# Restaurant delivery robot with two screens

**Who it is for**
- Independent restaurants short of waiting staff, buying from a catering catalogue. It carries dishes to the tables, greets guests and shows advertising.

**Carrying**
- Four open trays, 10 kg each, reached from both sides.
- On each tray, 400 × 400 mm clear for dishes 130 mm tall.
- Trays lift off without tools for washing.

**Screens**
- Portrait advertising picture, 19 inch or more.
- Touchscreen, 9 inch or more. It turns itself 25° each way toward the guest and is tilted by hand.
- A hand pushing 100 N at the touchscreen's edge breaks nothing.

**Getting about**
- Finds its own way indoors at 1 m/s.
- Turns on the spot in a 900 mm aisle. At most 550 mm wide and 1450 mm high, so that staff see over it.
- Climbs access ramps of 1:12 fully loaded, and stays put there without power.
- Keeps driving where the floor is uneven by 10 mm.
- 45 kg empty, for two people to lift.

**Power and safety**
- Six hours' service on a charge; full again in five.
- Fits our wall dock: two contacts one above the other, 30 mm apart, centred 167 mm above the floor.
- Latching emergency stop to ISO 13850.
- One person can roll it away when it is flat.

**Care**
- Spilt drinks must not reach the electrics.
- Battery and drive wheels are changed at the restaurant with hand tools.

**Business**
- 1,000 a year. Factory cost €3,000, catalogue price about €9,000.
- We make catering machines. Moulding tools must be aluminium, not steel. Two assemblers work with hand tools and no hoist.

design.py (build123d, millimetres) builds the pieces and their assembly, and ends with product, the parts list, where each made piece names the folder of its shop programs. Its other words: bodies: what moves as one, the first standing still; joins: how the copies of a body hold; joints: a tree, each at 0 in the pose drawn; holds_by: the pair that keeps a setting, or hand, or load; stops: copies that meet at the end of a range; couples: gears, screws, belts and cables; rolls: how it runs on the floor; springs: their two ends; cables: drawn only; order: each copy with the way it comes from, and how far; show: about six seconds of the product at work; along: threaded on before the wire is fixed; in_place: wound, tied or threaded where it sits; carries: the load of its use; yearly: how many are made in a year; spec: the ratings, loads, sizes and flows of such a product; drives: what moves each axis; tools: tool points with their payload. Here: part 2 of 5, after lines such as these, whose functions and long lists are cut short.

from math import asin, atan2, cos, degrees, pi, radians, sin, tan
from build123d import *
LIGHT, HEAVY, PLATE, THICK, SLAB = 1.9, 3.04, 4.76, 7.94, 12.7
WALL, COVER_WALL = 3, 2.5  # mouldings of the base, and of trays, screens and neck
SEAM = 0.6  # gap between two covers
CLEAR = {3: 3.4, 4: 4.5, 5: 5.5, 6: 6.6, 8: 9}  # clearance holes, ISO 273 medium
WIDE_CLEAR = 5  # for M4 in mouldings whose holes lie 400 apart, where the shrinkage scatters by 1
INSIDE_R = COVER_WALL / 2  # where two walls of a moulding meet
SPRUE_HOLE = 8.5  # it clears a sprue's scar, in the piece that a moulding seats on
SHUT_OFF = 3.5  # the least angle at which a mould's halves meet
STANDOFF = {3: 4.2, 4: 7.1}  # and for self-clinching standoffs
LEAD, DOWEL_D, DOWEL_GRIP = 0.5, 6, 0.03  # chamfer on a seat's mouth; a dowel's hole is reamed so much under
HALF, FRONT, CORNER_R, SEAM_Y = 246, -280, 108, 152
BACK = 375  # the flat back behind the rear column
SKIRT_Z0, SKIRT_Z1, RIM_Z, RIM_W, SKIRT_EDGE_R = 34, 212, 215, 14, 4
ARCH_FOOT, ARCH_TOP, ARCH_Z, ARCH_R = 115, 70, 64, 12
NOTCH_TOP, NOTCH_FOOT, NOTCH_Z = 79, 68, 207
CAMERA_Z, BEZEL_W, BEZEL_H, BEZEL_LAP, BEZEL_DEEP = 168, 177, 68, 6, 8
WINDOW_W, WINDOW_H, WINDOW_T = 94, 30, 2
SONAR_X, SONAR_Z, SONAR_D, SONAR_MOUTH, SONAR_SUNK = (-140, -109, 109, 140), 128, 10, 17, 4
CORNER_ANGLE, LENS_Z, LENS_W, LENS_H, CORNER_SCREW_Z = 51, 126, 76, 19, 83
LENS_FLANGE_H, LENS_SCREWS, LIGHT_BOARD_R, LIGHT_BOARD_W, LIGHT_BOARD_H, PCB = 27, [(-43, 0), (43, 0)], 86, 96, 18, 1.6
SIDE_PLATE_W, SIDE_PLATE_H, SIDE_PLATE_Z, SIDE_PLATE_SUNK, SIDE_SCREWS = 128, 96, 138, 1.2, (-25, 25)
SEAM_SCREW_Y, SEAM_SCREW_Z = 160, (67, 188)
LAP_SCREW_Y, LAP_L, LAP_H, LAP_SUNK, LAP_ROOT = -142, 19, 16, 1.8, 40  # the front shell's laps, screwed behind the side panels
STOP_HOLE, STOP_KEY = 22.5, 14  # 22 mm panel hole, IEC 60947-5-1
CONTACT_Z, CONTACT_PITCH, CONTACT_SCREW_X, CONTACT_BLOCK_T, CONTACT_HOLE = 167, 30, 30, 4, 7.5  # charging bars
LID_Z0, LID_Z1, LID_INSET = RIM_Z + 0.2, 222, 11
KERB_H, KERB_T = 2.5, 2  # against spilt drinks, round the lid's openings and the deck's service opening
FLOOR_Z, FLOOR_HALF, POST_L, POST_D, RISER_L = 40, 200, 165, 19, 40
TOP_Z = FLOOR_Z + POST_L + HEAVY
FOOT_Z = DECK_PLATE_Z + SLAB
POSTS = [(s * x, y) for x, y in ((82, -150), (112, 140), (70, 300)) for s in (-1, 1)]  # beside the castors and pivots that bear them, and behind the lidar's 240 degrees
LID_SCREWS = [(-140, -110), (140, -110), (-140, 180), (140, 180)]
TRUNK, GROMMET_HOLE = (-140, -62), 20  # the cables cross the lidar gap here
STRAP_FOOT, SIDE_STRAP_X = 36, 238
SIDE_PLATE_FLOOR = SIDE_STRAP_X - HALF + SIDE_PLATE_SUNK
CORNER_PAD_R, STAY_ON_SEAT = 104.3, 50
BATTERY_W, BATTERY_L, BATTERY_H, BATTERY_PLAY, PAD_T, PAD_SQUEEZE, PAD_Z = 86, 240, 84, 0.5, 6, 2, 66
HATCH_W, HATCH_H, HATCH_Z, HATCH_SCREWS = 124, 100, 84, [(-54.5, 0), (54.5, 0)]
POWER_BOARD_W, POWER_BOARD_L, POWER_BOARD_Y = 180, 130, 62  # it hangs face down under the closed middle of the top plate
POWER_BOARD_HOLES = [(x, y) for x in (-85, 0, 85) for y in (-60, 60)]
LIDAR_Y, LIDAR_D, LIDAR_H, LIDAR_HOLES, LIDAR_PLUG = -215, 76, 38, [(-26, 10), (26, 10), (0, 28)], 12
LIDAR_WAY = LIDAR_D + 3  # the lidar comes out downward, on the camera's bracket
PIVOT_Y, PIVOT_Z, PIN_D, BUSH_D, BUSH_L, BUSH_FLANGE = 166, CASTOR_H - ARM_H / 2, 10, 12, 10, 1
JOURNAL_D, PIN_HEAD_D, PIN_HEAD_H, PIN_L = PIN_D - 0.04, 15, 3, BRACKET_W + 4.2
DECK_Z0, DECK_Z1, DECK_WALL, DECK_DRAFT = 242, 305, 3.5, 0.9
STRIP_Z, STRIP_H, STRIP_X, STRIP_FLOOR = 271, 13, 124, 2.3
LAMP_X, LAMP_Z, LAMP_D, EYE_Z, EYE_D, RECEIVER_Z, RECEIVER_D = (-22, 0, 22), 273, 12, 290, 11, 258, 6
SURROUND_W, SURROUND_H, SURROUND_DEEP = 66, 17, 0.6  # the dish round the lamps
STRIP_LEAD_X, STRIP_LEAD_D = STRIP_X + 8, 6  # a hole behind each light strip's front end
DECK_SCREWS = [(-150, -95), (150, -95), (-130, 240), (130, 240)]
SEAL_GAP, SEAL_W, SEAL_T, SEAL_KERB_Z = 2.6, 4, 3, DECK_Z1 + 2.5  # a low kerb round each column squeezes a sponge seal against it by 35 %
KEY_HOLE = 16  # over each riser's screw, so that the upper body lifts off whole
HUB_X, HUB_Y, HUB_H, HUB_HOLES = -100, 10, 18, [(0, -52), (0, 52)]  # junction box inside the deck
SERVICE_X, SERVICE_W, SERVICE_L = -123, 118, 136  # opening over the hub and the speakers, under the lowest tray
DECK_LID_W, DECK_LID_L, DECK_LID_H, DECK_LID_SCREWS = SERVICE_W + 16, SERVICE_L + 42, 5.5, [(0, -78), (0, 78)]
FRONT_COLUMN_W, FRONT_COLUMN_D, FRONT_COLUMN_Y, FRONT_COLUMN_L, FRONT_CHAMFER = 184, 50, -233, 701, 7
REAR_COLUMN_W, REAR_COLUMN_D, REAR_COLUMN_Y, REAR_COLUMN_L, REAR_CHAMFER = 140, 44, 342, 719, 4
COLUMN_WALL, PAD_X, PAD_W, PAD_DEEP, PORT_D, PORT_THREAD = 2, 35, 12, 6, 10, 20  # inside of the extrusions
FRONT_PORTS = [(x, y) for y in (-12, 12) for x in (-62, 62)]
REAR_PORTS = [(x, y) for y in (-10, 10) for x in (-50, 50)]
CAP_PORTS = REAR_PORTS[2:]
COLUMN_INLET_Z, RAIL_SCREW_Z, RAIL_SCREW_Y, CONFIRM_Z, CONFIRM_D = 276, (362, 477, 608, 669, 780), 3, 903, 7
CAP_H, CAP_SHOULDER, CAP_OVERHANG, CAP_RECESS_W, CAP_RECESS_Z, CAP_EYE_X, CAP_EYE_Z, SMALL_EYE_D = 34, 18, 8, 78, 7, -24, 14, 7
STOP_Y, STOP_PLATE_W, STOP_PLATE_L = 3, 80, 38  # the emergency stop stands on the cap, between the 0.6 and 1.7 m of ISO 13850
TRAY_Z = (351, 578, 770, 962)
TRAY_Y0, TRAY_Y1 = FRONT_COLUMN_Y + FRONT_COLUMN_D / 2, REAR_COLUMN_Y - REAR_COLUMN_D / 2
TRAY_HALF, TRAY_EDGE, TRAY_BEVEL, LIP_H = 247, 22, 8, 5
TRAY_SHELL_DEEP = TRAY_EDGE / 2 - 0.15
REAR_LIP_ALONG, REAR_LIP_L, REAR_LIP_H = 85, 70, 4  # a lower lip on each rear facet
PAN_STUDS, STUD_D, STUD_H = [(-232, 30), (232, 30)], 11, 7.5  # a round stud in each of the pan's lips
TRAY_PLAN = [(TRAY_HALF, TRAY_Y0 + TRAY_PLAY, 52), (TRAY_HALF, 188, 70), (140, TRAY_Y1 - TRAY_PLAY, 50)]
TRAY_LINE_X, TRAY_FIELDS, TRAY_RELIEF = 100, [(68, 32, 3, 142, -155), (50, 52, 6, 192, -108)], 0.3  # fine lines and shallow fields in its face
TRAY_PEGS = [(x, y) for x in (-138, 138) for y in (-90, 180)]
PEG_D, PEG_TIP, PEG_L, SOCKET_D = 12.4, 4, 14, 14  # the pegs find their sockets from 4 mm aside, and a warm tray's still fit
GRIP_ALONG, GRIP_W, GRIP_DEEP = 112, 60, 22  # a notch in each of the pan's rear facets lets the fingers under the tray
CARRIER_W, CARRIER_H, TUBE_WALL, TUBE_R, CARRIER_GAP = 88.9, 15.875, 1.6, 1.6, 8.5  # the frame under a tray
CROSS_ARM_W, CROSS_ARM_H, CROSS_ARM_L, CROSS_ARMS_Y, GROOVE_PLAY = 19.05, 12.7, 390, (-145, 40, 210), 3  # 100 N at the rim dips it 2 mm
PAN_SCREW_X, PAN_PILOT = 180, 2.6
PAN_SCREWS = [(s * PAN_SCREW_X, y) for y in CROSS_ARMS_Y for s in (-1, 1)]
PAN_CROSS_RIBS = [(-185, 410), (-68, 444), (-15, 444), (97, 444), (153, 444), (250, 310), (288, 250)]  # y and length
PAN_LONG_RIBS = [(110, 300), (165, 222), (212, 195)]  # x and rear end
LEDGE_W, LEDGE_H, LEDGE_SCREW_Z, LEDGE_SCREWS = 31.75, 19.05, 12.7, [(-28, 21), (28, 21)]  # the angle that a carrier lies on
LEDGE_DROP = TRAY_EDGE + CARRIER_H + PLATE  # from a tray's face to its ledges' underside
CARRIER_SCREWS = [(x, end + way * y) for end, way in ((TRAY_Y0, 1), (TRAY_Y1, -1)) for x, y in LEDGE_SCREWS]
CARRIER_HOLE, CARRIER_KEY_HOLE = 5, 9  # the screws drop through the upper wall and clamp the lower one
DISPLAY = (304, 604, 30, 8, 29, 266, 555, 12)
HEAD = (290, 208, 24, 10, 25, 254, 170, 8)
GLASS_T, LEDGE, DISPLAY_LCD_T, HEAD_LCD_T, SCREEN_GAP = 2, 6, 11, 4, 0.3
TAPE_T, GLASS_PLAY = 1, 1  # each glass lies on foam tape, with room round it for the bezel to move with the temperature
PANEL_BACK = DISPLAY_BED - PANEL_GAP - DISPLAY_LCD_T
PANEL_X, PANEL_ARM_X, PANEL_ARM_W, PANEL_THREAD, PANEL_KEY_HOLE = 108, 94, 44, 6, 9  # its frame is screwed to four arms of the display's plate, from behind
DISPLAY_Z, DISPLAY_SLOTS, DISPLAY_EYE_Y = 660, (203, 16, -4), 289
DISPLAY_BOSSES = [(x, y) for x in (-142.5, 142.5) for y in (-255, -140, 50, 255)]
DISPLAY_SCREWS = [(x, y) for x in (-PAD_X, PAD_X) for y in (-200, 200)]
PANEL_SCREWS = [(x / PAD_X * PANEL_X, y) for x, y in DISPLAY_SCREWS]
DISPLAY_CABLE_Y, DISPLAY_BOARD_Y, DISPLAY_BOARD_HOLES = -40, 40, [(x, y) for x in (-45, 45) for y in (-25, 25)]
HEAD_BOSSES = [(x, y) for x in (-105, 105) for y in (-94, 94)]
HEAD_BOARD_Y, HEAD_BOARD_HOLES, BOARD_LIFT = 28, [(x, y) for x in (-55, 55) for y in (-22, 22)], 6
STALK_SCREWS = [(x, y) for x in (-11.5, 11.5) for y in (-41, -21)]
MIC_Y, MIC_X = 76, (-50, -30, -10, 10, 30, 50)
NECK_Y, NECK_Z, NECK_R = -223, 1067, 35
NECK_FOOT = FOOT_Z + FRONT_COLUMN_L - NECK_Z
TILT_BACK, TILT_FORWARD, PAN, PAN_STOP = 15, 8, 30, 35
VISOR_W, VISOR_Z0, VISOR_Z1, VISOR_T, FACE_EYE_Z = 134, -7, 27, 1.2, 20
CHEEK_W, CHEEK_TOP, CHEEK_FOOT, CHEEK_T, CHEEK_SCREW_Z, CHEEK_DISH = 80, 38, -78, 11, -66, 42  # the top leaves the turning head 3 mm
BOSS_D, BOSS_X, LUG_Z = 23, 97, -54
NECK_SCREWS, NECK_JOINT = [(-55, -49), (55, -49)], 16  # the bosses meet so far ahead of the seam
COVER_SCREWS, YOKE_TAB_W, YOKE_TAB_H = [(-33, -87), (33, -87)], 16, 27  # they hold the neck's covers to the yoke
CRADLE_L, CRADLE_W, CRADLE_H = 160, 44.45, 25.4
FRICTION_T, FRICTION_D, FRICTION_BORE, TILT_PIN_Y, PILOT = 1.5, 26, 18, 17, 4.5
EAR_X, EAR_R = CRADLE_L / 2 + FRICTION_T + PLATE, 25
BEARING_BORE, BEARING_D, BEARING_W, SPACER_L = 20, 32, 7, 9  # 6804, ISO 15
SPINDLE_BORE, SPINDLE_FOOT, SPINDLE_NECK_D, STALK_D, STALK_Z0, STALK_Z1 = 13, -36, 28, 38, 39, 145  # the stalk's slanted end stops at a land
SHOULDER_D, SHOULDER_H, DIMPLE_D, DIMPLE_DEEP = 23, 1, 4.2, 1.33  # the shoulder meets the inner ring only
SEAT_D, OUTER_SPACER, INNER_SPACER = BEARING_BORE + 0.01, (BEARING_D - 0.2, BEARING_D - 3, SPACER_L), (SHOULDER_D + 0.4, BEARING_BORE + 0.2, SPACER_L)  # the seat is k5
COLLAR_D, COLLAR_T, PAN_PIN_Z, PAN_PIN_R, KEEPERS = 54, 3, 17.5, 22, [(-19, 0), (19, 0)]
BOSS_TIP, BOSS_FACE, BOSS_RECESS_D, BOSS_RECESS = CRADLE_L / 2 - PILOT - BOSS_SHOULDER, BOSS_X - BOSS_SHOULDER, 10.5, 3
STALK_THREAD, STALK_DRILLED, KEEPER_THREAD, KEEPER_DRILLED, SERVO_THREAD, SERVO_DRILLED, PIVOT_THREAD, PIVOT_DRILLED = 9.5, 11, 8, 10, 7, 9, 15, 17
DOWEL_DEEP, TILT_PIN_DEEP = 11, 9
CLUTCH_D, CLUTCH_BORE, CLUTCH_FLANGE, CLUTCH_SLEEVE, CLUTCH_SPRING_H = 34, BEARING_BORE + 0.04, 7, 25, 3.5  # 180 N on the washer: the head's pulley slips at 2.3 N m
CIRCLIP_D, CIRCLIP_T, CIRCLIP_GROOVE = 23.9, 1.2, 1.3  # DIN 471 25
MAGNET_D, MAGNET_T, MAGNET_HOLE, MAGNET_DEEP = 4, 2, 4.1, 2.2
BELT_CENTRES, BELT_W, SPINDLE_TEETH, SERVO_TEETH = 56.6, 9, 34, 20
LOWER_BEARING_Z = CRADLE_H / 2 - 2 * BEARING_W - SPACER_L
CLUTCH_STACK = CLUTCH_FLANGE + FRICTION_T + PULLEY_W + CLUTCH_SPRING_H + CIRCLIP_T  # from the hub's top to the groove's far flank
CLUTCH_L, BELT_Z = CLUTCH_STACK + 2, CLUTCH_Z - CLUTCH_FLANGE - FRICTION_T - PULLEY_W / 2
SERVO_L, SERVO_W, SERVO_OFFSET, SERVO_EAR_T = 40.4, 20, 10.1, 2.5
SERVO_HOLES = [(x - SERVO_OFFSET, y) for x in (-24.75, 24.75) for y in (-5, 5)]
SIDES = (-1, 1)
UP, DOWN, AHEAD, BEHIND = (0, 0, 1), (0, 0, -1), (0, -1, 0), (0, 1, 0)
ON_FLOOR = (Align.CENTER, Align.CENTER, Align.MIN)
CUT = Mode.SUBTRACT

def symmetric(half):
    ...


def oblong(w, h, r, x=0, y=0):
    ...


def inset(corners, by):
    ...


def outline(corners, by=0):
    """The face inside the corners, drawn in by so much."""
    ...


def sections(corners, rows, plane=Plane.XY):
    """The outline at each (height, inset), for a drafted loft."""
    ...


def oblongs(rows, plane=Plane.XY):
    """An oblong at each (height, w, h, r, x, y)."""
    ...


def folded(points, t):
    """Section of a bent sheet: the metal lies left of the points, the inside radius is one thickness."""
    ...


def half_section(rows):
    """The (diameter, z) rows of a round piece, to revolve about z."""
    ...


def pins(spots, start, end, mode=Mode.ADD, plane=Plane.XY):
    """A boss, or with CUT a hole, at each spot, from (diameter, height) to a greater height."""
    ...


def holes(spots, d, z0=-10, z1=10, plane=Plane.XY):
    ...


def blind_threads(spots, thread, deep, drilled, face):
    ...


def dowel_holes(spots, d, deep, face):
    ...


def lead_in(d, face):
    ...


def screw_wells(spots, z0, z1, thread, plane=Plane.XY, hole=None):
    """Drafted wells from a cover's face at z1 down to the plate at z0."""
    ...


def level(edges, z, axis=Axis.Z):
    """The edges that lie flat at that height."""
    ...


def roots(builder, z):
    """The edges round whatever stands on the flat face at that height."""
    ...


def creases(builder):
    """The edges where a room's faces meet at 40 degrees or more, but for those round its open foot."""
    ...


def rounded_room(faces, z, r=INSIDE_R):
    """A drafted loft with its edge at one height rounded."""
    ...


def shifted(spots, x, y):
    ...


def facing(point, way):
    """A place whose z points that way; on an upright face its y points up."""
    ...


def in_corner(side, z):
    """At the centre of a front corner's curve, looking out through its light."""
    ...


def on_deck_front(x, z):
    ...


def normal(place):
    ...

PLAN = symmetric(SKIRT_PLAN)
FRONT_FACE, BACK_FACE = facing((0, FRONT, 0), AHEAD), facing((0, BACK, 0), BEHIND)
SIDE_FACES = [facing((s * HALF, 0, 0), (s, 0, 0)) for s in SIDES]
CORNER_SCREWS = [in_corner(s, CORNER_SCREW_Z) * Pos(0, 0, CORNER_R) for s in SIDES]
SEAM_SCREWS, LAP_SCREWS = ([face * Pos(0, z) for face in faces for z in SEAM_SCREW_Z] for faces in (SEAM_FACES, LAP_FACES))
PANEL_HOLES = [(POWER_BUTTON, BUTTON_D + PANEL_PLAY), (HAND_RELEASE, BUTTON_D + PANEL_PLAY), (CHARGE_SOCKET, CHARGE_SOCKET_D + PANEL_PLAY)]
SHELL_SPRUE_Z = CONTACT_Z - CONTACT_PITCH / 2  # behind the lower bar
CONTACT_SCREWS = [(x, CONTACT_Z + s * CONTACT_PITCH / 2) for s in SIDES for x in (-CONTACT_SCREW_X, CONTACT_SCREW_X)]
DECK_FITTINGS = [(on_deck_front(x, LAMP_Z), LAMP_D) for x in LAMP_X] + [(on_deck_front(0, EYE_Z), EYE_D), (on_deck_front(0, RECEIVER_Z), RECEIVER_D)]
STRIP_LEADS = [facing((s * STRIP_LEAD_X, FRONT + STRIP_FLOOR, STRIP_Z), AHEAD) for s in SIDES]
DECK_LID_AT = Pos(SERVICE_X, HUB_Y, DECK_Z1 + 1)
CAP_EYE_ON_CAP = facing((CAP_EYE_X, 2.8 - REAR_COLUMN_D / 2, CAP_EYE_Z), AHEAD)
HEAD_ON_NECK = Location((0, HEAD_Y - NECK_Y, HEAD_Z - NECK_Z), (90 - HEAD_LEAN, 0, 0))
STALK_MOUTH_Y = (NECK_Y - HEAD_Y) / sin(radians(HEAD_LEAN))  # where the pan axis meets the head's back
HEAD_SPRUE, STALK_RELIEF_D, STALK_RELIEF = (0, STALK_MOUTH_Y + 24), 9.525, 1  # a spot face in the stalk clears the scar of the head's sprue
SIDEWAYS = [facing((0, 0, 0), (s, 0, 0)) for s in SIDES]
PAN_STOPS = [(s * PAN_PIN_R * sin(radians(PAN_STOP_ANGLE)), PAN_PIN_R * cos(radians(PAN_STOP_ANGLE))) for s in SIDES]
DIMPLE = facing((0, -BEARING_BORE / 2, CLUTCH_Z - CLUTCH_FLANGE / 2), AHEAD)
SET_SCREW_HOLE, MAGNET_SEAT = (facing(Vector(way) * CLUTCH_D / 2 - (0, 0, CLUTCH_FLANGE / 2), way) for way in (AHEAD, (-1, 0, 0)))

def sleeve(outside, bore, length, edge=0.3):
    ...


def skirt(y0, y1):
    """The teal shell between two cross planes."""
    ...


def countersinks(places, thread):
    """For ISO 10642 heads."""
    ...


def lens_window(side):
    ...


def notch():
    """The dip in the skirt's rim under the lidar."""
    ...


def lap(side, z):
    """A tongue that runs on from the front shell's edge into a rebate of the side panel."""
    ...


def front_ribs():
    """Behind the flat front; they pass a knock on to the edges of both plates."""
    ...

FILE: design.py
def make_front_shell(drilled=True):
    face, sonars = Plane(FRONT_FACE), [(x, SONAR_Z) for x in SONAR_X]
    ribs, laps = front_ribs(), [lap(s, z) for s in SIDES for z in SEAM_SCREW_Z]
    with BuildPart() as shell:
        add(skirt(FRONT - 1, -SEAM_Y - SEAM / 2))
        add(notch(), mode=CUT)
        extrude(face * outline(oblong(BEZEL_W, BEZEL_H, BEZEL_H / 2, 0, CAMERA_Z), BEZEL_LAP), 5, both=True, mode=CUT)
        pins(sonars, (SONAR_D + 5, -SONAR_SUNK - 2.5), (SONAR_MOUTH + 4, -2), plane=face)
        pins(sonars, (SONAR_D + 4, -13), (SONAR_D + 5, -SONAR_SUNK - 2.5), plane=face)
        pins(sonars, (SONAR_D + 1.5, -SONAR_SUNK), (SONAR_MOUTH + 1, 0.7), CUT, face)
        pins(sonars, (SONAR_D + 0.2, -14), (SONAR_D, -SONAR_SUNK), CUT, face)
        for side in SIDES:
            extrude(lens_window(side), 20, mode=CUT)
            with Locations(in_corner(side, CORNER_SCREW_Z) * Pos(0, 0, CORNER_PAD_R)):  # a flat for the seat's tab
                Box(25, 20, 1.5, align=ON_FLOOR)
        add([ribs, *laps])
        if drilled:
            countersinks(CORNER_SCREWS, 4)
            countersinks(LAP_SCREWS, 3)
    return shell.part


def make_rear_shell(drilled=True):
    face = Plane(BACK_FACE)
    with BuildPart() as shell:
        add(skirt(SEAM_Y + SEAM / 2, BACK + 1))
        holes(CONTACT_SCREWS, CONTACT_HOLE, plane=face)
        extrude(face * outline(oblong(BATTERY_W + 4 * BATTERY_PLAY, BATTERY_H + 2 * BATTERY_PLAY, 1, 0, FLOOR_Z + BATTERY_H / 2)), 5, both=True, mode=CUT)
        holes(shifted(HATCH_SCREWS, 0, HATCH_Z), CLEAR[5], plane=face)
        if drilled:
            countersinks(SEAM_SCREWS, 3)
            for place, d in PANEL_HOLES:
                holes([(0, 0)], d, -5, 5, Plane(place))
    return shell.part


def arch(drop=0):
    """The side panel's lower edge, from rear to front."""
    return inset(symmetric([(SEAM_Y + 20, 0, 0), (SEAM_Y + 20, SKIRT_Z0, 0), (ARCH_FOOT, SKIRT_Z0, ARCH_R), (ARCH_TOP, ARCH_Z, ARCH_R)]), drop)


def side_plate_outline(z=0):
    return oblong(SIDE_PLATE_W, SIDE_PLATE_H, 12, 0, z)


def make_side_panel():
    face, depth = Plane(SIDE_FACES[1]), HALF - SIDE_STRAP_X
    with BuildPart() as panel:
        add(skirt(-SEAM_Y + SEAM / 2, SEAM_Y - SEAM / 2))
        split(bisect_by=Plane.YZ)
        extrude(face * outline(arch()), 5, both=True, mode=CUT)
        loft(sections(side_plate_outline(SIDE_PLATE_Z), [(-SIDE_PLATE_SUNK, -1), (0.4, -5)], face), ruled=True, mode=CUT)
        extrude(face * outline(side_plate_outline(SIDE_PLATE_Z), 6), 5, both=True, mode=CUT)
        for s in SIDES:  # ribs that bear on the side strap
            z = SIDE_PLATE_Z + s * (SIDE_PLATE_H / 2 + 6)
            loft(oblongs([(-depth, 49, 1.4, 0, 0, z), (-WALL + 0.5, 50, 1.8, 0, 0, z)], face), ruled=True)
            for z in SEAM_SCREW_Z:  # rebates for the front shell's laps, at both ends, so that one panel serves both sides
                extrude(face.offset(0.3 - LAP_SUNK) * outline(oblong(2 * LAP_L + 2, LAP_H + 3, 1, s * SEAM_Y, z)), -WALL, mode=CUT)
    return panel.part


def make_side_plate():
    plan, floor = side_plate_outline(), SIDE_PLATE_FLOOR
    dish = sections(oblong(SIDE_PLATE_W, SIDE_PLATE_H, 14.5), [(floor + COVER_WALL, 13)]) + sections(plan, [(COVER_WALL, 8.4)])
    with BuildPart() as plate:
        loft(sections(plan, [(0, 0), (1.6, 0.1), (COVER_WALL, 1.2)]), ruled=True)
        loft(sections(plan, [(floor, 11.3), (0, 6.7)]), ruled=True)
        fillet(roots(plate, 0), INSIDE_R)
        add(rounded_room(dish, floor + COVER_WALL), mode=CUT)
        loft(sections(oblong(66, 66, 6), [(floor + COVER_WALL, 0), (floor + COVER_WALL + 0.6, 0.6)]), ruled=True)  # raised field
        loft(oblongs([(floor + COVER_WALL + 0.1, 70, 0.8, 0, 0, 15), (floor + COVER_WALL + 0.7, 70, 1.2, 0, 0, 15)]), ruled=True, mode=CUT)  # and the line across it
        pins([(0, z) for z in SIDE_SCREWS], (11, floor + COVER_WALL), (12, floor + COVER_WALL + 0.6), CUT)
        holes([(0, z) for z in SIDE_SCREWS], CLEAR[4], floor - 1, 0)
    return plate.part


def make_lid():
    face, z0, z1 = Plane(FRONT_FACE), LID_Z0, LID_Z1
    with BuildPart() as lid:
        loft(sections(PLAN, [(z0, LID_INSET), (z0 + 2, LID_INSET + 0.3), (z0 + 4.5, LID_INSET + 5), (z1, 40)]), ruled=True)
        loft(sections(PLAN, [(z0 - 1, LID_INSET + WALL), (z0 + 1.7, LID_INSET + 6), (z1 - WALL, 40.5)]), ruled=True, mode=CUT)
        with BuildPart():  # fills the skirt's notch under the lidar
            extrude(face * outline(symmetric([(NOTCH_FOOT - 0.3, NOTCH_Z + 0.5, 6), (NOTCH_TOP - 1, z0, 0)])), -LID_INSET - WALL)
            extrude(face.offset(-COVER_WALL) * outline(oblong(3 * NOTCH_TOP, 20, 0, 0, z0 - COVER_WALL - 10)), -20, mode=CUT)
        screw_wells(LID_SCREWS, TOP_Z, z1, 4)
        for spots, d in ((POSTS, POST_D + 1.5), ([TRUNK], GROMMET_HOLE + 2), ([(0, LIDAR_Y)], LIDAR_WAY)):
            pins(spots, (d + 2 * KERB_T + 0.4, z1 - WALL + 0.3), (d + 2 * KERB_T, z1 + KERB_H))
            pins(spots, (d - 0.3, z0), (d, z1 + KERB_H), CUT)
    return lid.part


def make_camera_bezel():
    plan, w, h = oblong(BEZEL_W, BEZEL_H, BEZEL_H / 2 - 0.5), BEZEL_W - 2 * BEZEL_LAP - 0.6, BEZEL_H - 2 * BEZEL_LAP - 0.6
    with BuildPart() as bezel:
        loft(sections(plan, [(0, 0), (1.4, 0.02), (2, 2)]), ruled=True)
        loft(oblongs([(-BEZEL_DEEP - COVER_WALL, WINDOW_W + 18, WINDOW_H + 8, 15), (0, w, h, h / 2 - 0.5)]), ruled=True)
        add(rounded_room(oblongs([(-BEZEL_DEEP, WINDOW_W + 10, WINDOW_H + 4, 13), (2, w - 6, h - 5, h / 2 - 3)]), -BEZEL_DEEP), mode=CUT)
        extrude(outline(oblong(WINDOW_W - 10, WINDOW_H - 10, 6)), -2 * BEZEL_DEEP, mode=CUT)
    return bezel.part


def make_camera_window():
    with BuildPart() as window:
        extrude(outline(oblong(WINDOW_W, WINDOW_H, 11)), WINDOW_T)
    return window.part


def curved(r0, r1):
    """A length of tube about y."""
    return Rot(90, 0, 0) * Pos(0, 0, -30) * sleeve(2 * r1, 2 * r0, 60, 0)


def make_corner_lens():
    plan, inner, bosses = oblong(LENS_W, LENS_H, LENS_H / 2), CORNER_R - WALL, LENS_SCREWS
    with BuildPart() as lens:
        loft(sections(oblong(LIGHT_BOARD_W, LENS_FLANGE_H, 6), [(80, 0), (110, 0.1)]), ruled=True)
        add(curved(inner - 2, inner), mode=Mode.INTERSECT)
        with BuildPart():
            loft(sections(plan, [(90, -0.1), (110, 0.25)]), ruled=True)
            add(curved(inner - 1, CORNER_R + 0.5), mode=Mode.INTERSECT)
        with BuildPart(mode=CUT):
            loft(sections(plan, [(90, 2), (110, 2.4)]), ruled=True)
            add(curved(80, CORNER_R - 2), mode=Mode.INTERSECT)
        with BuildPart():
            pins(bosses, (4.6, LIGHT_BOARD_R), (5, 100))
            add(curved(80, inner - 1), mode=Mode.INTERSECT)
        pins(bosses, (1.8, LIGHT_BOARD_R), (1.7, LIGHT_BOARD_R + 6.5), CUT)
    return lens.part


def make_light_board():
    with BuildPart() as board:
        extrude(outline(oblong(LIGHT_BOARD_W, LIGHT_BOARD_H, 2)), PCB)
        holes(LENS_SCREWS, 2.2)
    return board.part


def make_power_board():
    with BuildPart() as board:
        extrude(outline(oblong(POWER_BOARD_W, POWER_BOARD_L, 3)), PCB)
        holes(POWER_BOARD_HOLES, 3.2)
    return board.part


def make_contact_block():
    with BuildPart() as block:
        extrude(outline(oblong(104, CONTACT_PITCH + 26, 8)), CONTACT_BLOCK_T)
        holes(shifted(CONTACT_SCREWS, 0, -CONTACT_Z), CONTACT_HOLE)
        holes([(0, SHELL_SPRUE_Z - CONTACT_Z)], SPRUE_HOLE)
    return block.part


def make_contact():
    with BuildPart() as bar:
        extrude(outline(oblong(84, 18, 9)), HEAVY)
        holes([(-CONTACT_SCREW_X, 0), (CONTACT_SCREW_X, 0)], STANDOFF[4])  # the current passes from metal to metal
    return bar.part


# Deck and columns

def strip_room(side, play=0):
    """The channel of a deck light, open to the outside."""
    with BuildPart() as room:
        extrude(Plane.XZ * outline(oblong(HALF, STRIP_H, STRIP_H / 2, side * (STRIP_X + HALF / 2), STRIP_Z), play), 2 * BACK, both=True)
        extrude(outline(PLAN, STRIP_FLOOR), DECK_Z1, mode=CUT)
    return room.part


def column_outline(w, d, chamfer_size):
    return symmetric([(w / 2 - chamfer_size, -d / 2, 1), (w / 2, chamfer_size - d / 2, 1), (w / 2, d / 2, 3)])


FRONT_COLUMN = column_outline(FRONT_COLUMN_W, FRONT_COLUMN_D, FRONT_CHAMFER)
REAR_COLUMN = column_outline(REAR_COLUMN_W, REAR_COLUMN_D, REAR_CHAMFER)


def lamp_surround():
    with BuildPart() as room:
        loft(sections(oblong(SURROUND_W, SURROUND_H, 8), [(-SURROUND_DEEP, 1.5), (0.3, -0.5)], Plane(on_deck_front(0, LAMP_Z))), ruled=True)
    return room.part


def make_deck_cover(drilled=True):
    z0, z1, service = DECK_Z0, DECK_Z1, oblong(SERVICE_W, SERVICE_L, 8, SERVICE_X, HUB_Y)
    lean = (z1 - 4 - z0) * tan(radians(DECK_DRAFT))
    with BuildPart() as deck:
        loft(sections(PLAN, [(z0, 0), (z1 - 4, lean), (z1 - 1, lean + 1.3), (z1, 5.5)]), ruled=True)
        loft(sections(PLAN, [(z1, 13), (z1 + 1, 14.5)]), ruled=True)  # raised top panel
        loft(sections(PLAN, [(z0 - 1, DECK_WALL), (z1 - 5, DECK_WALL + lean), (z1 - WALL, 7), (z1 + 1 - WALL, 17)]), ruled=True, mode=CUT)
        screw_wells(DECK_SCREWS, FOOT_Z, z1 + 1, 4, hole=WIDE_CLEAR)
        holes(POSTS, KEY_HOLE, z1 - 5, z1 + 2)
        for corners, y in ((FRONT_COLUMN, FRONT_COLUMN_Y), (REAR_COLUMN, REAR_COLUMN_Y)):
            foot = Plane((0, y, 0))
            loft(sections(corners, [(z1 - 1.5, -SEAL_GAP - 3.8), (SEAL_KERB_Z, -SEAL_GAP - 1.6)], foot), ruled=True)  # the kerb, and the seal's pocket
            loft(sections(corners, [(SEAL_KERB_Z - SEAL_T, 0.03 - SEAL_GAP), (SEAL_KERB_Z, -0.03 - SEAL_GAP)], foot), ruled=True, mode=CUT)
            extrude(foot.offset(z1 - 10) * outline(corners, -SEAM), 20, mode=CUT)
        for side in SIDES:
            add(strip_room(side), mode=CUT)
            for y in (-SEAM_Y, SEAM_Y):  # the skirt's seams run on up the deck
                loft(oblongs([(z0, 1, SEAM, 0, side * HALF, y), (z1 - 2, 1, SEAM + 0.2, 0, side * (HALF - lean - 0.05), y)]), ruled=True, mode=CUT)
        add(lamp_surround(), mode=CUT)
        for place, d in DECK_FITTINGS:
            holes([(0, 0)], d, -5, 5, Plane(place))
        loft(sections(service, [(z1, -KERB_T - 0.1), (z1 + 1 + KERB_H, -KERB_T)]), ruled=True)
        loft(sections(service, [(z1 - WALL, 0.1), (z1 + 1 + KERB_H, 0)]), ruled=True, mode=CUT)
        pins(DECK_LID_SCREWS, (5.8, -11), (6.2, -1), plane=Plane(DECK_LID_AT))
        pins(DECK_LID_SCREWS, (2.1, -9), (2.4, 0), CUT, Plane(DECK_LID_AT))
        if drilled:
            for place in STRIP_LEADS:
                holes([(0, 0)], STRIP_LEAD_D, -5, 1, Plane(place))
    return deck.part


def column_seal(corners):
    """A ring of closed-cell EPDM without a joint, drawn at its free width."""
    bite = (SEAL_W - SEAL_GAP) / 2
    with BuildPart() as seal:
        extrude(outline(corners, bite - SEAL_W), SEAL_T)
        extrude(outline(corners, bite), SEAL_T, mode=CUT)
    return seal.part


def make_front_seal():
    return column_seal(FRONT_COLUMN)


def make_rear_seal():
    """A dab of silicone closes the line down each side of the column"""
    return column_seal(REAR_COLUMN)


def make_deck_lid():
    plan, h = oblong(DECK_LID_W, DECK_LID_L, 10), DECK_LID_H
    with BuildPart() as lid:
        loft(sections(plan, [(0, 0), (h - 1, 0.2), (h, 1.2)]), ruled=True)
        loft(sections(plan, [(-1, COVER_WALL - 0.2), (h - COVER_WALL, COVER_WALL)]), ruled=True, mode=CUT)
        screw_wells(DECK_LID_SCREWS, 0, h, 3)
    return lid.part

def column_section(corners, d, ports):
    """A hollow extrusion with four screw ports, and pads where it is tapped across."""
    with BuildSketch() as section:
        add(outline(corners))
        add(outline(corners, COLUMN_WALL), mode=CUT)
        with GridLocations(2 * PAD_X, d - PAD_DEEP, 2, 2):
            RectangleRounded(PAD_W, PAD_DEEP, 1)
        for x, y in ports:
            with Locations((x, (y + (d / 2 - 1) * (1 if y > 0 else -1)) / 2)):
                Rectangle(COLUMN_WALL, d / 2 - 1 - abs(y))
        with Locations(*ports):
            Circle(PORT_D / 2)
            Circle(2.5, mode=CUT)
    return section.sketch


def front_section():
    return column_section(FRONT_COLUMN, FRONT_COLUMN_D, FRONT_PORTS)


def rear_section():
    with BuildSketch() as section:
        add(column_section(REAR_COLUMN, REAR_COLUMN_D, REAR_PORTS))
        with Locations(*[(s * (REAR_COLUMN_W / 2 - 2.5), RAIL_SCREW_Y) for s in SIDES]):
            RectangleRounded(5, 22, 1)
        with Locations(*[(s * REAR_COLUMN_W / 2, RAIL_SCREW_Y - 6) for s in SIDES]):  # the line down each side
            Rectangle(1.2, 1.2, mode=CUT)
    return section.sketch


def wall_holes(way, half, rows):
    """Holes in one wall of a column: (place, diameter) for each (across, height above the floor, diameter)."""
    return [(facing(Vector(way) * half, way) * Pos(across, z - FOOT_Z), d) for across, z, d in rows]


CARRIER_HOLES = [(x, z - LEDGE_DROP + LEDGE_SCREW_Z, 5) for z in TRAY_Z for x in (-PAD_X, PAD_X)] + [(0, COLUMN_INLET_Z, GROMMET_HOLE)]  # M5
FRONT_COLUMN_HOLES = (wall_holes(BEHIND, FRONT_COLUMN_D / 2, CARRIER_HOLES)
                      + wall_holes(AHEAD, FRONT_COLUMN_D / 2, [(x, DISPLAY_Z + y, 4) for x, y in DISPLAY_SCREWS] + [(0, DISPLAY_Z + DISPLAY_CABLE_Y, GROMMET_HOLE), (0, DISPLAY_Z, SPRUE_HOLE)]))  # M4
RAIL_HOLES = [hole for s in SIDES for hole in wall_holes((s, 0, 0), REAR_COLUMN_W / 2, [(s * RAIL_SCREW_Y, z, 4) for z in RAIL_SCREW_Z])]  # M4
CONFIRM_HOLE = wall_holes((1, 0, 0), REAR_COLUMN_W / 2, [(RAIL_SCREW_Y, CONFIRM_Z, CONFIRM_D)])
REAR_COLUMN_HOLES = wall_holes(AHEAD, REAR_COLUMN_D / 2, CARRIER_HOLES) + RAIL_HOLES + CONFIRM_HOLE


def column(section, length, ports, top_ports, cross_holes):
    with BuildPart() as bar:
        extrude(section, length)
        holes(ports, 6, 0, PORT_THREAD)  # M6
        holes(top_ports, 6, length - PORT_THREAD, length)
        for place, d in cross_holes:
            holes([(0, 0)], d, -PAD_DEEP - 1, 1, Plane(place))
    return bar.part


def make_front_column():
    return column(front_section(), FRONT_COLUMN_L, FRONT_PORTS, FRONT_PORTS, FRONT_COLUMN_HOLES)


def make_rear_column():
    return column(rear_section(), REAR_COLUMN_L, REAR_PORTS, CAP_PORTS, REAR_COLUMN_HOLES)


def cap_body(by):
    """The rear cap's outer shape, drawn in by so much."""
    w, d = REAR_COLUMN_W, REAR_COLUMN_D + CAP_OVERHANG
    with BuildPart() as body:
        loft(sections(oblong(w, d, 5, 0, CAP_OVERHANG / 2), [(-by, by), (CAP_H - 10 - by / 2, by + 0.5), (CAP_H - 3 - by, by + 1.5), (CAP_H - by, by + 4)]), ruled=True)
        extrude(Plane.XZ * outline(oblong(w, 2 * CAP_H + 2, CAP_SHOULDER), by), d, both=True, mode=Mode.INTERSECT)
    return body.part


def make_rear_cap(drilled=True):
    front, wells = -REAR_COLUMN_D / 2, CAP_PORTS
    recess = oblong(CAP_RECESS_W, 14, 3, 0, front - 3)
    with BuildPart() as cap:
        add(cap_body(0))
        with BuildPart(mode=CUT) as room:  # it leaves the wall behind the recess, and the screw wells
            add(cap_body(COVER_WALL))
            loft(sections(recess, [(CAP_RECESS_Z - COVER_WALL, -COVER_WALL), (CAP_H, -COVER_WALL - 0.6)]), ruled=True, mode=CUT)
            pins(wells, (16.6, -COVER_WALL), (17.7, CAP_H), CUT)
            fillet(creases(room), INSIDE_R)
        loft(sections(recess, [(CAP_RECESS_Z, 0), (CAP_H + 1, -0.6)]), ruled=True, mode=CUT)
        loft(oblongs([(CAP_RECESS_Z - 0.5, 64, 3, 0, 0, front + 4.2), (21, 63, 2.6, 0, 0, front + 4.4)]), ruled=True)  # the sensor's field
        pins(wells, (12.7, COVER_WALL), (13.7, CAP_H + 1), CUT)
        holes(wells, CLEAR[6])
        if drilled:
            holes([(0, 0)], SMALL_EYE_D, -7, 3, Plane(CAP_EYE_ON_CAP))
            holes([(0, STOP_Y)], STOP_HOLE, CAP_H - 5, CAP_H + 1)  # drilled, so no weld line weakens the roof under the stop
    return cap.part


def make_stop_plate():
    """The emergency stop's yellow background."""
    with BuildPart() as plate:
        extrude(outline(oblong(STOP_PLATE_W, STOP_PLATE_L, 5)), LIGHT)
        holes([(0, 0)], STOP_HOLE)
    return plate.part


# Trays

def rear_facet(side, along):
    """A level plane on the edge of a tray's rear facet, with its x along the edge."""
    (x0, y0, _), (x1, y1, _) = TRAY_PLAN[1:]
    way = Vector(side * (x1 - x0), y1 - y0).normalized()
    return Plane(Vector(side * x0, y0) + way * along, way, UP)


def lip(shell, rows, plane=Plane.XY):
    """A lip, with a radius along its root."""
    loft(oblongs(rows, plane), ruled=True)
    fillet(level(shell.edges(Select.NEW), 0).sort_by(SortBy.LENGTH)[-1], INSIDE_R)


def lip_room(rows, plane=Plane.XY):
    """The hollow in a lip, rounded but for its mouth."""
    with BuildPart() as room:
        loft(oblongs(rows, plane), ruled=True)
        fillet(room.edges() - level(room.edges(), rows[0][0]), INSIDE_R)
    return room.part


def tray_shell(way):
    """Half of a tray's thickness, with its face at z = 0 and its lips: way is 1 if the face looks up."""
    plan, depth, x = symmetric(TRAY_PLAN), TRAY_SHELL_DEEP, TRAY_HALF
    facets = [(s, rear_facet(s, REAR_LIP_ALONG)) for s in SIDES if way == 1]
    with BuildPart() as shell:
        loft(sections(plan, [(-way * depth, 0), (-way * 6, 0.12), (0, TRAY_BEVEL)]), ruled=True)
        for s in SIDES:
            lip(shell, [(-way * 5.5, 20, 280, 0, s * (x - 10.7), 5), (way * LIP_H, 3.5, 230, 0, s * (x - 10.2), 10)])
        for s, facet in facets:
            lip(shell, [(-5.5, REAR_LIP_L + 40, 20, 0, 0, s * 10.7), (REAR_LIP_H, REAR_LIP_L, 3.5, 0, 0, s * 10.2)], facet)
        loft(sections(plan, [(-way * (depth + 1), COVER_WALL), (-way * 7.2, COVER_WALL + 0.2), (-way * COVER_WALL, TRAY_BEVEL + 1)]), ruled=True, mode=CUT)
        for s in SIDES:
            add(lip_room([(-way * 7, 16, 268, 0, s * (x - 11), 5), (way * 2.2, 1.4, 228, 0, s * (x - 10.3), 10)]), mode=CUT)
        for s, facet in facets:
            add(lip_room([(-7, REAR_LIP_L + 28, 16, 0, 0, s * 11), (REAR_LIP_H - 2.8, REAR_LIP_L - 2, 1.4, 0, 0, s * 10.3)], facet), mode=CUT)
    return shell.part


def make_tray():
    rows = [(-COVER_WALL - PEG_L, PEG_TIP, 1.2), (-COVER_WALL - 4, PEG_D, 1.4), (-1, PEG_D + 0.2, 1.55)]
    with BuildPart() as tray:
        add(tray_shell(1))
        for x, y in TRAY_PEGS:  # pointed crosses
            loft(oblongs([(z, d, t, 0, x, y) for z, d, t in rows]), ruled=True)
            loft(oblongs([(z, t, d, 0, x, y) for z, d, t in rows]), ruled=True)
        for s in SIDES:
            for w, l, r, x, y in TRAY_FIELDS + [(0.8, 480, 0, TRAY_LINE_X, 50)]:
                extrude(outline(oblong(w, l, r, s * x, y)), -TRAY_RELIEF, mode=CUT)
    return tray.part


def grip_room(side, by, top):
    """A notch in the pan's rear facet, grown by so much."""
    with BuildPart() as room:
        loft(sections(oblong(GRIP_W, 2 * GRIP_DEEP, 8), [(0, -by), (top, 0.3 - by)], rear_facet(side, GRIP_ALONG)), ruled=True)
    return room.part


def groove_room(y, by):
    """The room for a cross arm and its weld beads under the pan, grown by so much."""
    top = CROSS_ARM_H + by
    return rounded_room(sections(oblong(CROSS_ARM_L, CROSS_ARM_W + 2 * GROOVE_PLAY, 2, 0, y), [(0, -INSIDE_R - 0.3 - by), (top, -INSIDE_R - by)]), top, INSIDE_R + by)


def make_tray_pan():
    top, front = TRAY_EDGE - COVER_WALL, TRAY_Y0 + 16
    ribs = [(w, 0, 0, y) for y, w in PAN_CROSS_RIBS] + [(2 * PAN_SCREW_X - 14, 0, 0, y) for y in CROSS_ARMS_Y]
    ribs += [(0, rear - front, s * x, (rear + front) / 2) for x, rear in PAN_LONG_RIBS for s in SIDES]
    with BuildPart() as pan:
        add(tray_shell(-1))
        add([groove_room(y, COVER_WALL) for y in CROSS_ARMS_Y])
        fillet(roots(pan, COVER_WALL), INSIDE_R)
        for w, l, x, y in ribs:  # the tray lies on the ribs
            loft(oblongs([(1, w + 1.7, l + 1.7, 0, x, y), (top, w + 1.25, l + 1.25, 0, x, y)]), ruled=True)
        add([groove_room(y, 0) for y in CROSS_ARMS_Y], mode=CUT)
        for s in SIDES:
            with BuildPart() as wall:  # round a notch, on its patch of the floor
                add([grip_room(s, COVER_WALL, TRAY_SHELL_DEEP), grip_room(s, 2 * COVER_WALL, COVER_WALL)])
                fillet(roots(wall, COVER_WALL), INSIDE_R)
                loft(sections(symmetric(TRAY_PLAN), [(1, TRAY_BEVEL), (6.6, 1.2), (TRAY_SHELL_DEEP, 1.2)]), ruled=True, mode=Mode.INTERSECT)
            add(grip_room(s, 0, TRAY_SHELL_DEEP), mode=CUT)
        pins(PAN_STUDS, (STUD_D - 0.6, -STUD_H), (STUD_D, 1))
        pins(PAN_STUDS, (STUD_D - 2 * COVER_WALL, COVER_WALL - STUD_H), (STUD_D - 2 * COVER_WALL + 0.6, COVER_WALL + 1), CUT)
        fillet(level(pan.edges(Select.LAST), COVER_WALL - STUD_H), INSIDE_R)
        pins(TRAY_PEGS, (SOCKET_D + 3.3, 1), (SOCKET_D + 2.8, top - 0.5))  # sockets for the tray's pegs
        fillet(level(pan.edges(Select.NEW), COVER_WALL), INSIDE_R)
        pins(TRAY_PEGS, (SOCKET_D - 0.4, COVER_WALL), (SOCKET_D, top), CUT)
        fillet(level(pan.edges(Select.LAST), COVER_WALL), INSIDE_R)
        holes(PAN_SCREWS, CLEAR[4], 0, top)
    return pan.part


def tube(w, h):
    """Section of a box tube that stands on y = 0."""
    corners = oblong(w, h, TUBE_R, 0, h / 2)
    return outline(corners) - outline(oblong(w - 2 * TUBE_WALL, h - 2 * TUBE_WALL, 0, 0, h / 2))


def make_carrier():
    with BuildPart() as carrier:
        extrude(Plane.XZ.offset(CARRIER_GAP - TRAY_Y1) * tube(CARRIER_W, CARRIER_H), TRAY_Y1 - TRAY_Y0 - 2 * CARRIER_GAP, AHEAD)
        holes(CARRIER_SCREWS, CARRIER_HOLE, 0, CARRIER_H / 2)
        holes(CARRIER_SCREWS, CARRIER_KEY_HOLE, CARRIER_H / 2, CARRIER_H)
    return carrier.part


def make_cross_arm():
    with BuildPart() as arm:
        extrude(Plane.YZ * tube(CROSS_ARM_W, CROSS_ARM_H), CROSS_ARM_L / 2, both=True)
        holes([(s * PAN_SCREW_X, 0) for s in SIDES], PAN_PILOT, CROSS_ARM_H / 2, CROSS_ARM_H)
    return arm.part


def make_ledge():
    """Its back lies on the column at y = 0."""
    with BuildPart() as ledge:
        extrude(Plane.YZ * outline([(0, 0, 0), (LEDGE_W, 0, 0), (LEDGE_W, PLATE, 0), (PLATE, PLATE, 0), (PLATE, LEDGE_H, 0), (0, LEDGE_H, 0)]), CARRIER_W / 2, both=True)
        holes([(s * PAD_X, LEDGE_SCREW_Z) for s in SIDES], CLEAR[5], plane=Plane.XZ)
        holes(LEDGE_SCREWS, 4)  # M4
    return ledge.part


# Screens: the back's face lies at z = 0 and the glass looks along +z

def screen_back(sizes, bosses):
    w, h, r, seam = sizes[:4]
    with BuildPart() as back:
        loft(sections(oblong(w, h, r), [(0, 3.5), (3.5, 0.3), (seam, 0)]), ruled=True)
        loft(sections(oblong(w, h, r), [(COVER_WALL, 4.6), (4.6, COVER_WALL + 0.2), (seam + 1, COVER_WALL)]), ruled=True, mode=CUT)
        holes(bosses, 3.2)
    return back.part


def screen_bezel(sizes, bosses, foot=COVER_WALL):
    w, h, r, seam, t, *glass = sizes
    plan, pane, bed = oblong(w, h, r), oblong(*glass), t - 0.5 - GLASS_T - TAPE_T
    with BuildPart() as bezel:
        loft(sections(plan, [(seam + SCREEN_GAP, 0), (t - 5, 0.4), (t - 1.5, 2), (t, 5)]), ruled=True)
        add(rounded_room(sections(plan, [(seam, COVER_WALL), (t - 5.5, COVER_WALL + 0.4), (t - COVER_WALL, 5)]), t - COVER_WALL), mode=CUT)
        loft(sections(pane, [(bed - 2, -GLASS_PLAY - 1.4), (t - 1, -GLASS_PLAY - 1.8)]), ruled=True)  # the ledge that the glass is taped to
        fillet(roots(bezel, t - COVER_WALL), INSIDE_R)
        add(rounded_room(sections(pane, [(bed, -GLASS_PLAY), (t + 1, -GLASS_PLAY - 0.2)]), bed, GLASS_PLAY), mode=CUT)
        extrude(outline(pane, LEDGE), t, mode=CUT)
        pins(bosses, (5.6, foot), (6.3, t - 1))
        pins(bosses, (2.4, foot), (2, t - 4), CUT)
    return bezel.part


def bezel_slots(sizes, places):
    """Slots in a bezel's rim, open to the seam."""
    return [Pos(x, y, sizes[3]) * Box(w, h, 6) for x, y, w, h in places]


def display_slots():
    return bezel_slots(DISPLAY, [(DISPLAY[0] / 2, y, 10, 11) for y in DISPLAY_SLOTS])


def head_slots():
    return bezel_slots(HEAD, [(0, -HEAD[1] / 2, 14, 10)])


def make_display_back():
    with BuildPart() as back:
        add(screen_back(DISPLAY, DISPLAY_BOSSES))
        holes(DISPLAY_SCREWS, WIDE_CLEAR)
        holes(PANEL_SCREWS, PANEL_KEY_HOLE)
        holes([(0, DISPLAY_CABLE_Y)], GROMMET_HOLE + 6)
        for x in (-120, 120):  # vents
            for y in (-150, 150):
                with Locations((x, y)), GridLocations(0, 8, 1, 6):
                    Box(24, 3, 10, mode=CUT)
    return back.part


def make_display_bezel():
    t, eyes, slots = DISPLAY[4], [(0, -DISPLAY_EYE_Y), (0, DISPLAY_EYE_Y)], display_slots()
    with BuildPart() as bezel:
        add(screen_bezel(DISPLAY, DISPLAY_BOSSES))
        add(slots, mode=CUT)
        pins(eyes, (10.5, t - 0.6), (11.5, t), CUT)  # round marks above and below the glass
        pins(eyes, (8.2, t - 0.6), (7.6, t))
        pins(eyes[1:], (2.6, t - 0.6), (3, t), CUT)
    return bezel.part


def make_display_plate():
    """Four cranked arms carry the panel, so its weight goes straight to the column."""
    x, end, y, rise = PANEL_ARM_X, PANEL_X + 10, PANEL_SCREWS[-1][1], PANEL_BACK - COVER_WALL - LIGHT
    near, far = y - PANEL_ARM_W / 2, y + PANEL_ARM_W / 2
    with BuildPart() as plate:
        extrude(Plane.XZ * folded([(-end - 1, rise), (-x, rise), (rise - x, 0), (x - rise, 0), (x, rise), (end + 1, rise)], LIGHT), far + 1, both=True)
        extrude(outline(symmetric([(end, -far, 4), (end, -near, 4), (54, -near, 10), (54, near, 10), (end, near, 4), (end, far, 4)])), PANEL_BACK, mode=Mode.INTERSECT)
        for s in SIDES:
            extrude(outline(oblong(70, 90, 10, 0, s * 130)), LIGHT, mode=CUT)
        holes(DISPLAY_SCREWS + PANEL_SCREWS, CLEAR[4], 0, PANEL_BACK)
        holes([(0, DISPLAY_CABLE_Y)], GROMMET_HOLE + 4)
        holes(shifted(DISPLAY_BOARD_HOLES, 0, DISPLAY_BOARD_Y), STANDOFF[3])
    return plate.part


def make_head_back():
    with BuildPart() as back:
        add(screen_back(HEAD, HEAD_BOSSES))
        holes(STALK_SCREWS, CLEAR[4])
        extrude(outline(oblong(SPINDLE_BORE, 30, SPINDLE_BORE / 2, 0, STALK_MOUTH_Y)), 5, both=True, mode=CUT)
        holes([(x, MIC_Y) for x in MIC_X], 2)
        for s in SIDES:  # vents
            with Locations((s * 100, 10)), GridLocations(0, 8, 1, 7):
                Box(26, 3, 10, mode=CUT)
    return back.part


def make_head_bezel():
    t, slots = HEAD[4], head_slots()
    with BuildPart() as bezel:
        add(screen_bezel(HEAD, HEAD_BOSSES, COVER_WALL + HEAVY))
        add(slots, mode=CUT)
        pins([(0, -93)], (2.6, t - 0.8), (3.2, t), CUT)
    return bezel.part


def make_head_plate():
    """Its arms lead a push on the glass from the bezel's bosses to the stalk."""
    x, y = HEAD_BOSSES[-1][0] + 7, HEAD_BOSSES[-1][1] + 4.5
    with BuildPart() as plate:
        extrude(outline(symmetric([(45, -58, 12), (88, -y, 4), (x, -y, 4), (x, -82, 4), (72, -28, 15), (72, 40, 15), (x, 82, 4), (x, y, 4), (92, y, 4), (62, 64, 10)])), HEAVY)
        extrude(outline(oblong(SPINDLE_BORE - 1, 38, 5.5, 0, STALK_MOUTH_Y + 6)), HEAVY, mode=CUT)
        holes(STALK_SCREWS, CLEAR[4])
        holes(HEAD_BOSSES, CLEAR[3])
        holes(shifted(HEAD_BOARD_HOLES, 0, HEAD_BOARD_Y), STANDOFF[3])
    return plate.part


# Neck

def make_yoke():
    y0, y1 = FRONT_COLUMN_Y - NECK_Y - 19, FRONT_COLUMN_Y - NECK_Y + 19
    ear = [(y0, NECK_FOOT - 1, 0), (y1, NECK_FOOT - 1, 0), (y1, -76, 10), (EAR_R, -46, 10), (EAR_R, EAR_R, EAR_R), (-EAR_R, EAR_R, EAR_R), (-EAR_R, -46, 10), (y0, -76, 10)]
    back = TRAY_Y0 - NECK_Y - COVER_WALL
    root = back - 2 * PLATE - 2
    with BuildPart() as yoke:
        extrude(Plane.XZ * folded([(-EAR_X, 30), (-EAR_X, NECK_FOOT), (EAR_X, NECK_FOOT), (EAR_X, 30)], PLATE), 40, both=True)
        extrude(Plane.YZ * outline(ear), EAR_X + 1, both=True, mode=Mode.INTERSECT)
        for x, _ in COVER_SCREWS:  # two tabs for the rear cover, with their reliefs
            with Locations((x, root, NECK_FOOT)):
                Box(YOKE_TAB_W + 2 * 5, 20, PLATE, align=(Align.CENTER, Align.MIN, Align.MIN), mode=CUT)
            extrude(Plane.YZ.offset(x) * folded([(root - 1, NECK_FOOT), (back, NECK_FOOT), (back, NECK_FOOT + YOKE_TAB_H)], PLATE), YOKE_TAB_W / 2, both=True)
        holes(COVER_SCREWS, 4, -back, 0, Plane.XZ)  # M4
        holes([(0, 0)], PIN_D, -EAR_X - 1, EAR_X + 1, Plane.YZ)  # H7, reamed in line
        holes([(0, CHEEK_SCREW_Z)], 3, -EAR_X - 1, EAR_X + 1, Plane.YZ)  # M3
        with BuildSketch(Plane.YZ):  # the tilt's stop slot
            with BuildLine(mode=Mode.PRIVATE) as arc:
                CenterArc((0, 0), TILT_PIN_Y, -TILT_BACK + 0.5, TILT_BACK + TILT_FORWARD - 1)
            SlotArc(arc.edge(), DOWEL_D + 0.3)
        extrude(amount=EAR_X + 1, both=True, mode=CUT)
        holes(shifted(FRONT_PORTS, 0, FRONT_COLUMN_Y - NECK_Y), CLEAR[6], NECK_FOOT - 1, NECK_FOOT + 6)
        holes([(0, FRONT_COLUMN_Y - NECK_Y)], GROMMET_HOLE, NECK_FOOT - 1, NECK_FOOT + 6)
    return yoke.part


def servo_window(side):
    return oblong(SERVO_L + 2, SERVO_W + 4, 4.2, side * (BELT_CENTRES - SERVO_OFFSET), 0)


def make_cradle():
    top = CRADLE_H / 2
    with BuildPart() as cradle:
        Box(CRADLE_L, CRADLE_W, CRADLE_H)
        holes([(0, 0)], BEARING_D, LOWER_BEARING_Z, top)  # H7
        holes([(0, 0)], BEARING_D - 3, -top, top)
        lead_in(BEARING_D, Plane.XY.offset(top))
        for side, place in zip(SIDES, SIDEWAYS):
            extrude(outline(servo_window(side)), top, both=True, mode=CUT)
            end = Plane(place).offset(CRADLE_L / 2)
            holes([(0, 0)], PIN_D, -PILOT, 0, end)
            lead_in(PIN_D, end)
            blind_threads([(0, 0)], 5, PIVOT_THREAD, PIVOT_DRILLED, end)
        dowel_holes([(TILT_PIN_Y, 0)], DOWEL_D, TILT_PIN_DEEP, Plane.YZ.offset(CRADLE_L / 2))
        dowel_holes(PAN_STOPS, DOWEL_D, DOWEL_DEEP, Plane.XY.offset(top))
        blind_threads(KEEPERS, 4, KEEPER_THREAD, KEEPER_DRILLED, Plane.XY.offset(top))
        blind_threads(shifted(SERVO_HOLES, BELT_CENTRES, 0), 3, SERVO_THREAD, SERVO_DRILLED, Plane(facing((0, 0, -top), DOWN)))
    return cradle.part


def make_spindle():
    seat, back = CRADLE_H / 2, Plane(HEAD_ON_NECK)
    with BuildPart() as spindle:
        revolve(half_section([(SPINDLE_BORE, SPINDLE_FOOT), (SEAT_D - 2 * LEAD, SPINDLE_FOOT), (SEAT_D, SPINDLE_FOOT + LEAD), (SEAT_D, seat), (SHOULDER_D, seat), (SHOULDER_D, seat + SHOULDER_H),
                              (SPINDLE_NECK_D, seat + SHOULDER_H), (SPINDLE_NECK_D, STALK_Z0), (STALK_D - 2, STALK_Z0), (STALK_D, STALK_Z0 + 1), (STALK_D, STALK_Z1), (SPINDLE_BORE, STALK_Z1)]), Axis.Z)
        split(bisect_by=back, keep=Keep.BOTTOM)  # the face that the head is screwed to
        blind_threads(STALK_SCREWS, 4, STALK_THREAD, STALK_DRILLED, back)
        holes([HEAD_SPRUE], STALK_RELIEF_D, -STALK_RELIEF, 1, back)
        holes([(0, PAN_PIN_Z)], DOWEL_D - DOWEL_GRIP, 0, SPINDLE_NECK_D, Plane(facing((0, 0, 0), BEHIND)))
        dimple = [(0, -DIMPLE_DEEP), (DIMPLE_D, 0.3 * DIMPLE_D - DIMPLE_DEEP), (DIMPLE_D, 1), (0, 1)]  # the clutch hub's set screw locks into it
        revolve(DIMPLE * half_section(dimple), Axis(DIMPLE.position, normal(DIMPLE)), mode=CUT)
    return spindle.part


def make_outer_spacer():
    return sleeve(*OUTER_SPACER)


def make_inner_spacer():
    return sleeve(*INNER_SPACER)


def make_pivot_boss():
    """Its shoulder lies at z = 0, on the disc springs."""
    tip, face, d = BOSS_TIP, BOSS_FACE, JOURNAL_D
    with BuildPart() as boss:
        revolve(half_section([(CLEAR[5], tip), (d - 1, tip), (d, tip + 0.5), (d, 0), (BOSS_D, 0), (BOSS_D, face - 1), (BOSS_D - 2, face), (CLEAR[5], face)]), Axis.Z)
        holes([(0, 0)], BOSS_RECESS_D, face - BOSS_RECESS, face)
    return boss.part


def make_friction_washer():
    return sleeve(FRICTION_D, FRICTION_BORE, FRICTION_T, 0)


def make_clutch_hub():
    """It hangs from z = 0. The head's pulley turns on its sleeve, sprung against the washer under its flange."""
    bore, d, groove = CLUTCH_BORE, CLUTCH_SLEEVE, -CLUTCH_STACK
    with BuildPart() as hub:
        revolve(half_section([(bore, 0), (CLUTCH_D, 0), (CLUTCH_D, -CLUTCH_FLANGE), (d, -CLUTCH_FLANGE), (d, groove + CIRCLIP_GROOVE), (CIRCLIP_D, groove + CIRCLIP_GROOVE),
                              (CIRCLIP_D, groove), (d, groove), (d, LEAD - CLUTCH_L), (d - 2 * LEAD, -CLUTCH_L), (bore, -CLUTCH_L)]), Axis.Z)
        holes([(0, 0)], 4, -CLUTCH_D / 2, 0, Plane(SET_SCREW_HOLE))  # M4
        holes([(0, 0)], MAGNET_HOLE, -MAGNET_DEEP, 0, Plane(MAGNET_SEAT))
    return hub.part


def make_clutch_washer():
    return sleeve(CLUTCH_D, CLUTCH_SLEEVE + 0.3, FRICTION_T, 0)


def make_collar():
    return sleeve(COLLAR_D, SPINDLE_NECK_D - 0.6, COLLAR_T, 0)


def neck_body(by, sides=None):
    """The neck's outer shape, drawn in by so much; the column's section runs on up into it."""
    x, r, back, foot = FRONT_COLUMN_W / 2, NECK_R, TRAY_Y0 - NECK_Y, NECK_FOOT + 0.2 - 4 * by
    side_view = [(-r, foot, 0), (back, foot, 0), (back, -78, 6), (r, -62, 8), (r, r, r), (-r, r, r)]
    plan = symmetric([(x - FRONT_CHAMFER - 1.6, -r - 1, 0), (x - 0.6, FRONT_CHAMFER - r, 0), (x, 0, 0), (x - 0.7, r + 1, 0)])
    with BuildPart() as body:
        extrude(Plane.YZ * outline(side_view, by), x + 1, both=True)
        extrude(outline(plan, by if sides is None else sides), 150, both=True, mode=Mode.INTERSECT)
    return body.part


def neck_room():
    with BuildPart() as room:
        add(neck_body(COVER_WALL))
        fillet(creases(room), INSIDE_R)
    return room.part


def neck_openings():
    """Ways for the spindle, the pivot bosses and the cheeks' screws, half in each cover. The spindle's widens toward the seam, where the moulds' halves meet in it."""
    x, lean = SPINDLE_NECK_D / 2 + 2, tan(radians(SHUT_OFF))
    with BuildPart() as ways:
        extrude(Plane.XY.offset(20) * outline(symmetric([(x - 20 * lean, -20, 14), (x, 0, 0), (x - 24 * lean, 24, 14)])), 70)
        for place in SIDEWAYS:
            pins([(0, 0)], (BOSS_D + 3, 80), (BOSS_D + 3, 150), plane=Plane(place))
            pins([(0, CHEEK_SCREW_Z)], (11.4, 80), (11.4, 150), plane=Plane(place))
    return ways.part


def visor_room(inner, outer):
    with BuildPart() as room:
        loft(sections(oblong(VISOR_W, VISOR_Z1 - VISOR_Z0, 6, 0, (VISOR_Z0 + VISOR_Z1) / 2), [(15, inner), (40, outer)], Plane.XZ), ruled=True)
        add(neck_body(VISOR_T, 0), mode=CUT)
    return room.part


def make_neck_front():
    with BuildPart() as cover:
        add(neck_body(0))
        for s in SIDES:  # a lug beside each cheek
            loft(oblongs([(NECK_R - 9, 7, 12, 1, s * 87.6, LUG_Z), (NECK_R + 1.5, 6.6, 11, 1, s * 87.6, LUG_Z)], Plane.XZ), ruled=True)
        add(neck_room(), mode=CUT)
        for s in SIDES:
            loft(oblongs([(NECK_R - 12, 3.2, 8, 0.5, s * 87.3, LUG_Z), (NECK_R - 0.8, 2.8, 7.2, 0.5, s * 87.3, LUG_Z)], Plane.XZ), ruled=True, mode=CUT)
        split(bisect_by=Plane.XZ)
        add(neck_openings(), mode=CUT)
        add(visor_room(0.2, -0.2), mode=CUT)
        holes([(0, FACE_EYE_Z)], SMALL_EYE_D, 15, 40, Plane.XZ)
        pins(NECK_SCREWS, (6.4, NECK_JOINT), (6.9, NECK_R - 1), plane=Plane.XZ)
        pins(NECK_SCREWS, (2.85, NECK_JOINT), (2.55, NECK_R - COVER_WALL), CUT, Plane.XZ)
    return cover.part

def make_neck_rear():
    behind = Plane(facing((0, 0, 0), BEHIND))
    with BuildPart() as cover:
        add(neck_body(0))
        add(neck_room(), mode=CUT)
        split(bisect_by=behind)
        add(neck_openings(), mode=CUT)
        pins(NECK_SCREWS, (11.7, -NECK_JOINT), (12.9, NECK_R - 1), plane=behind)
        fillet(level(cover.edges(Select.NEW), NECK_R - COVER_WALL, Axis.Y), INSIDE_R)
        pins(NECK_SCREWS, (7.8, COVER_WALL - NECK_JOINT), (9, NECK_R + 1), CUT, behind)
        holes(NECK_SCREWS, 3.8, -NECK_JOINT, 0, behind)
        holes(COVER_SCREWS, CLEAR[4], 0, NECK_R, behind)
    return cover.part
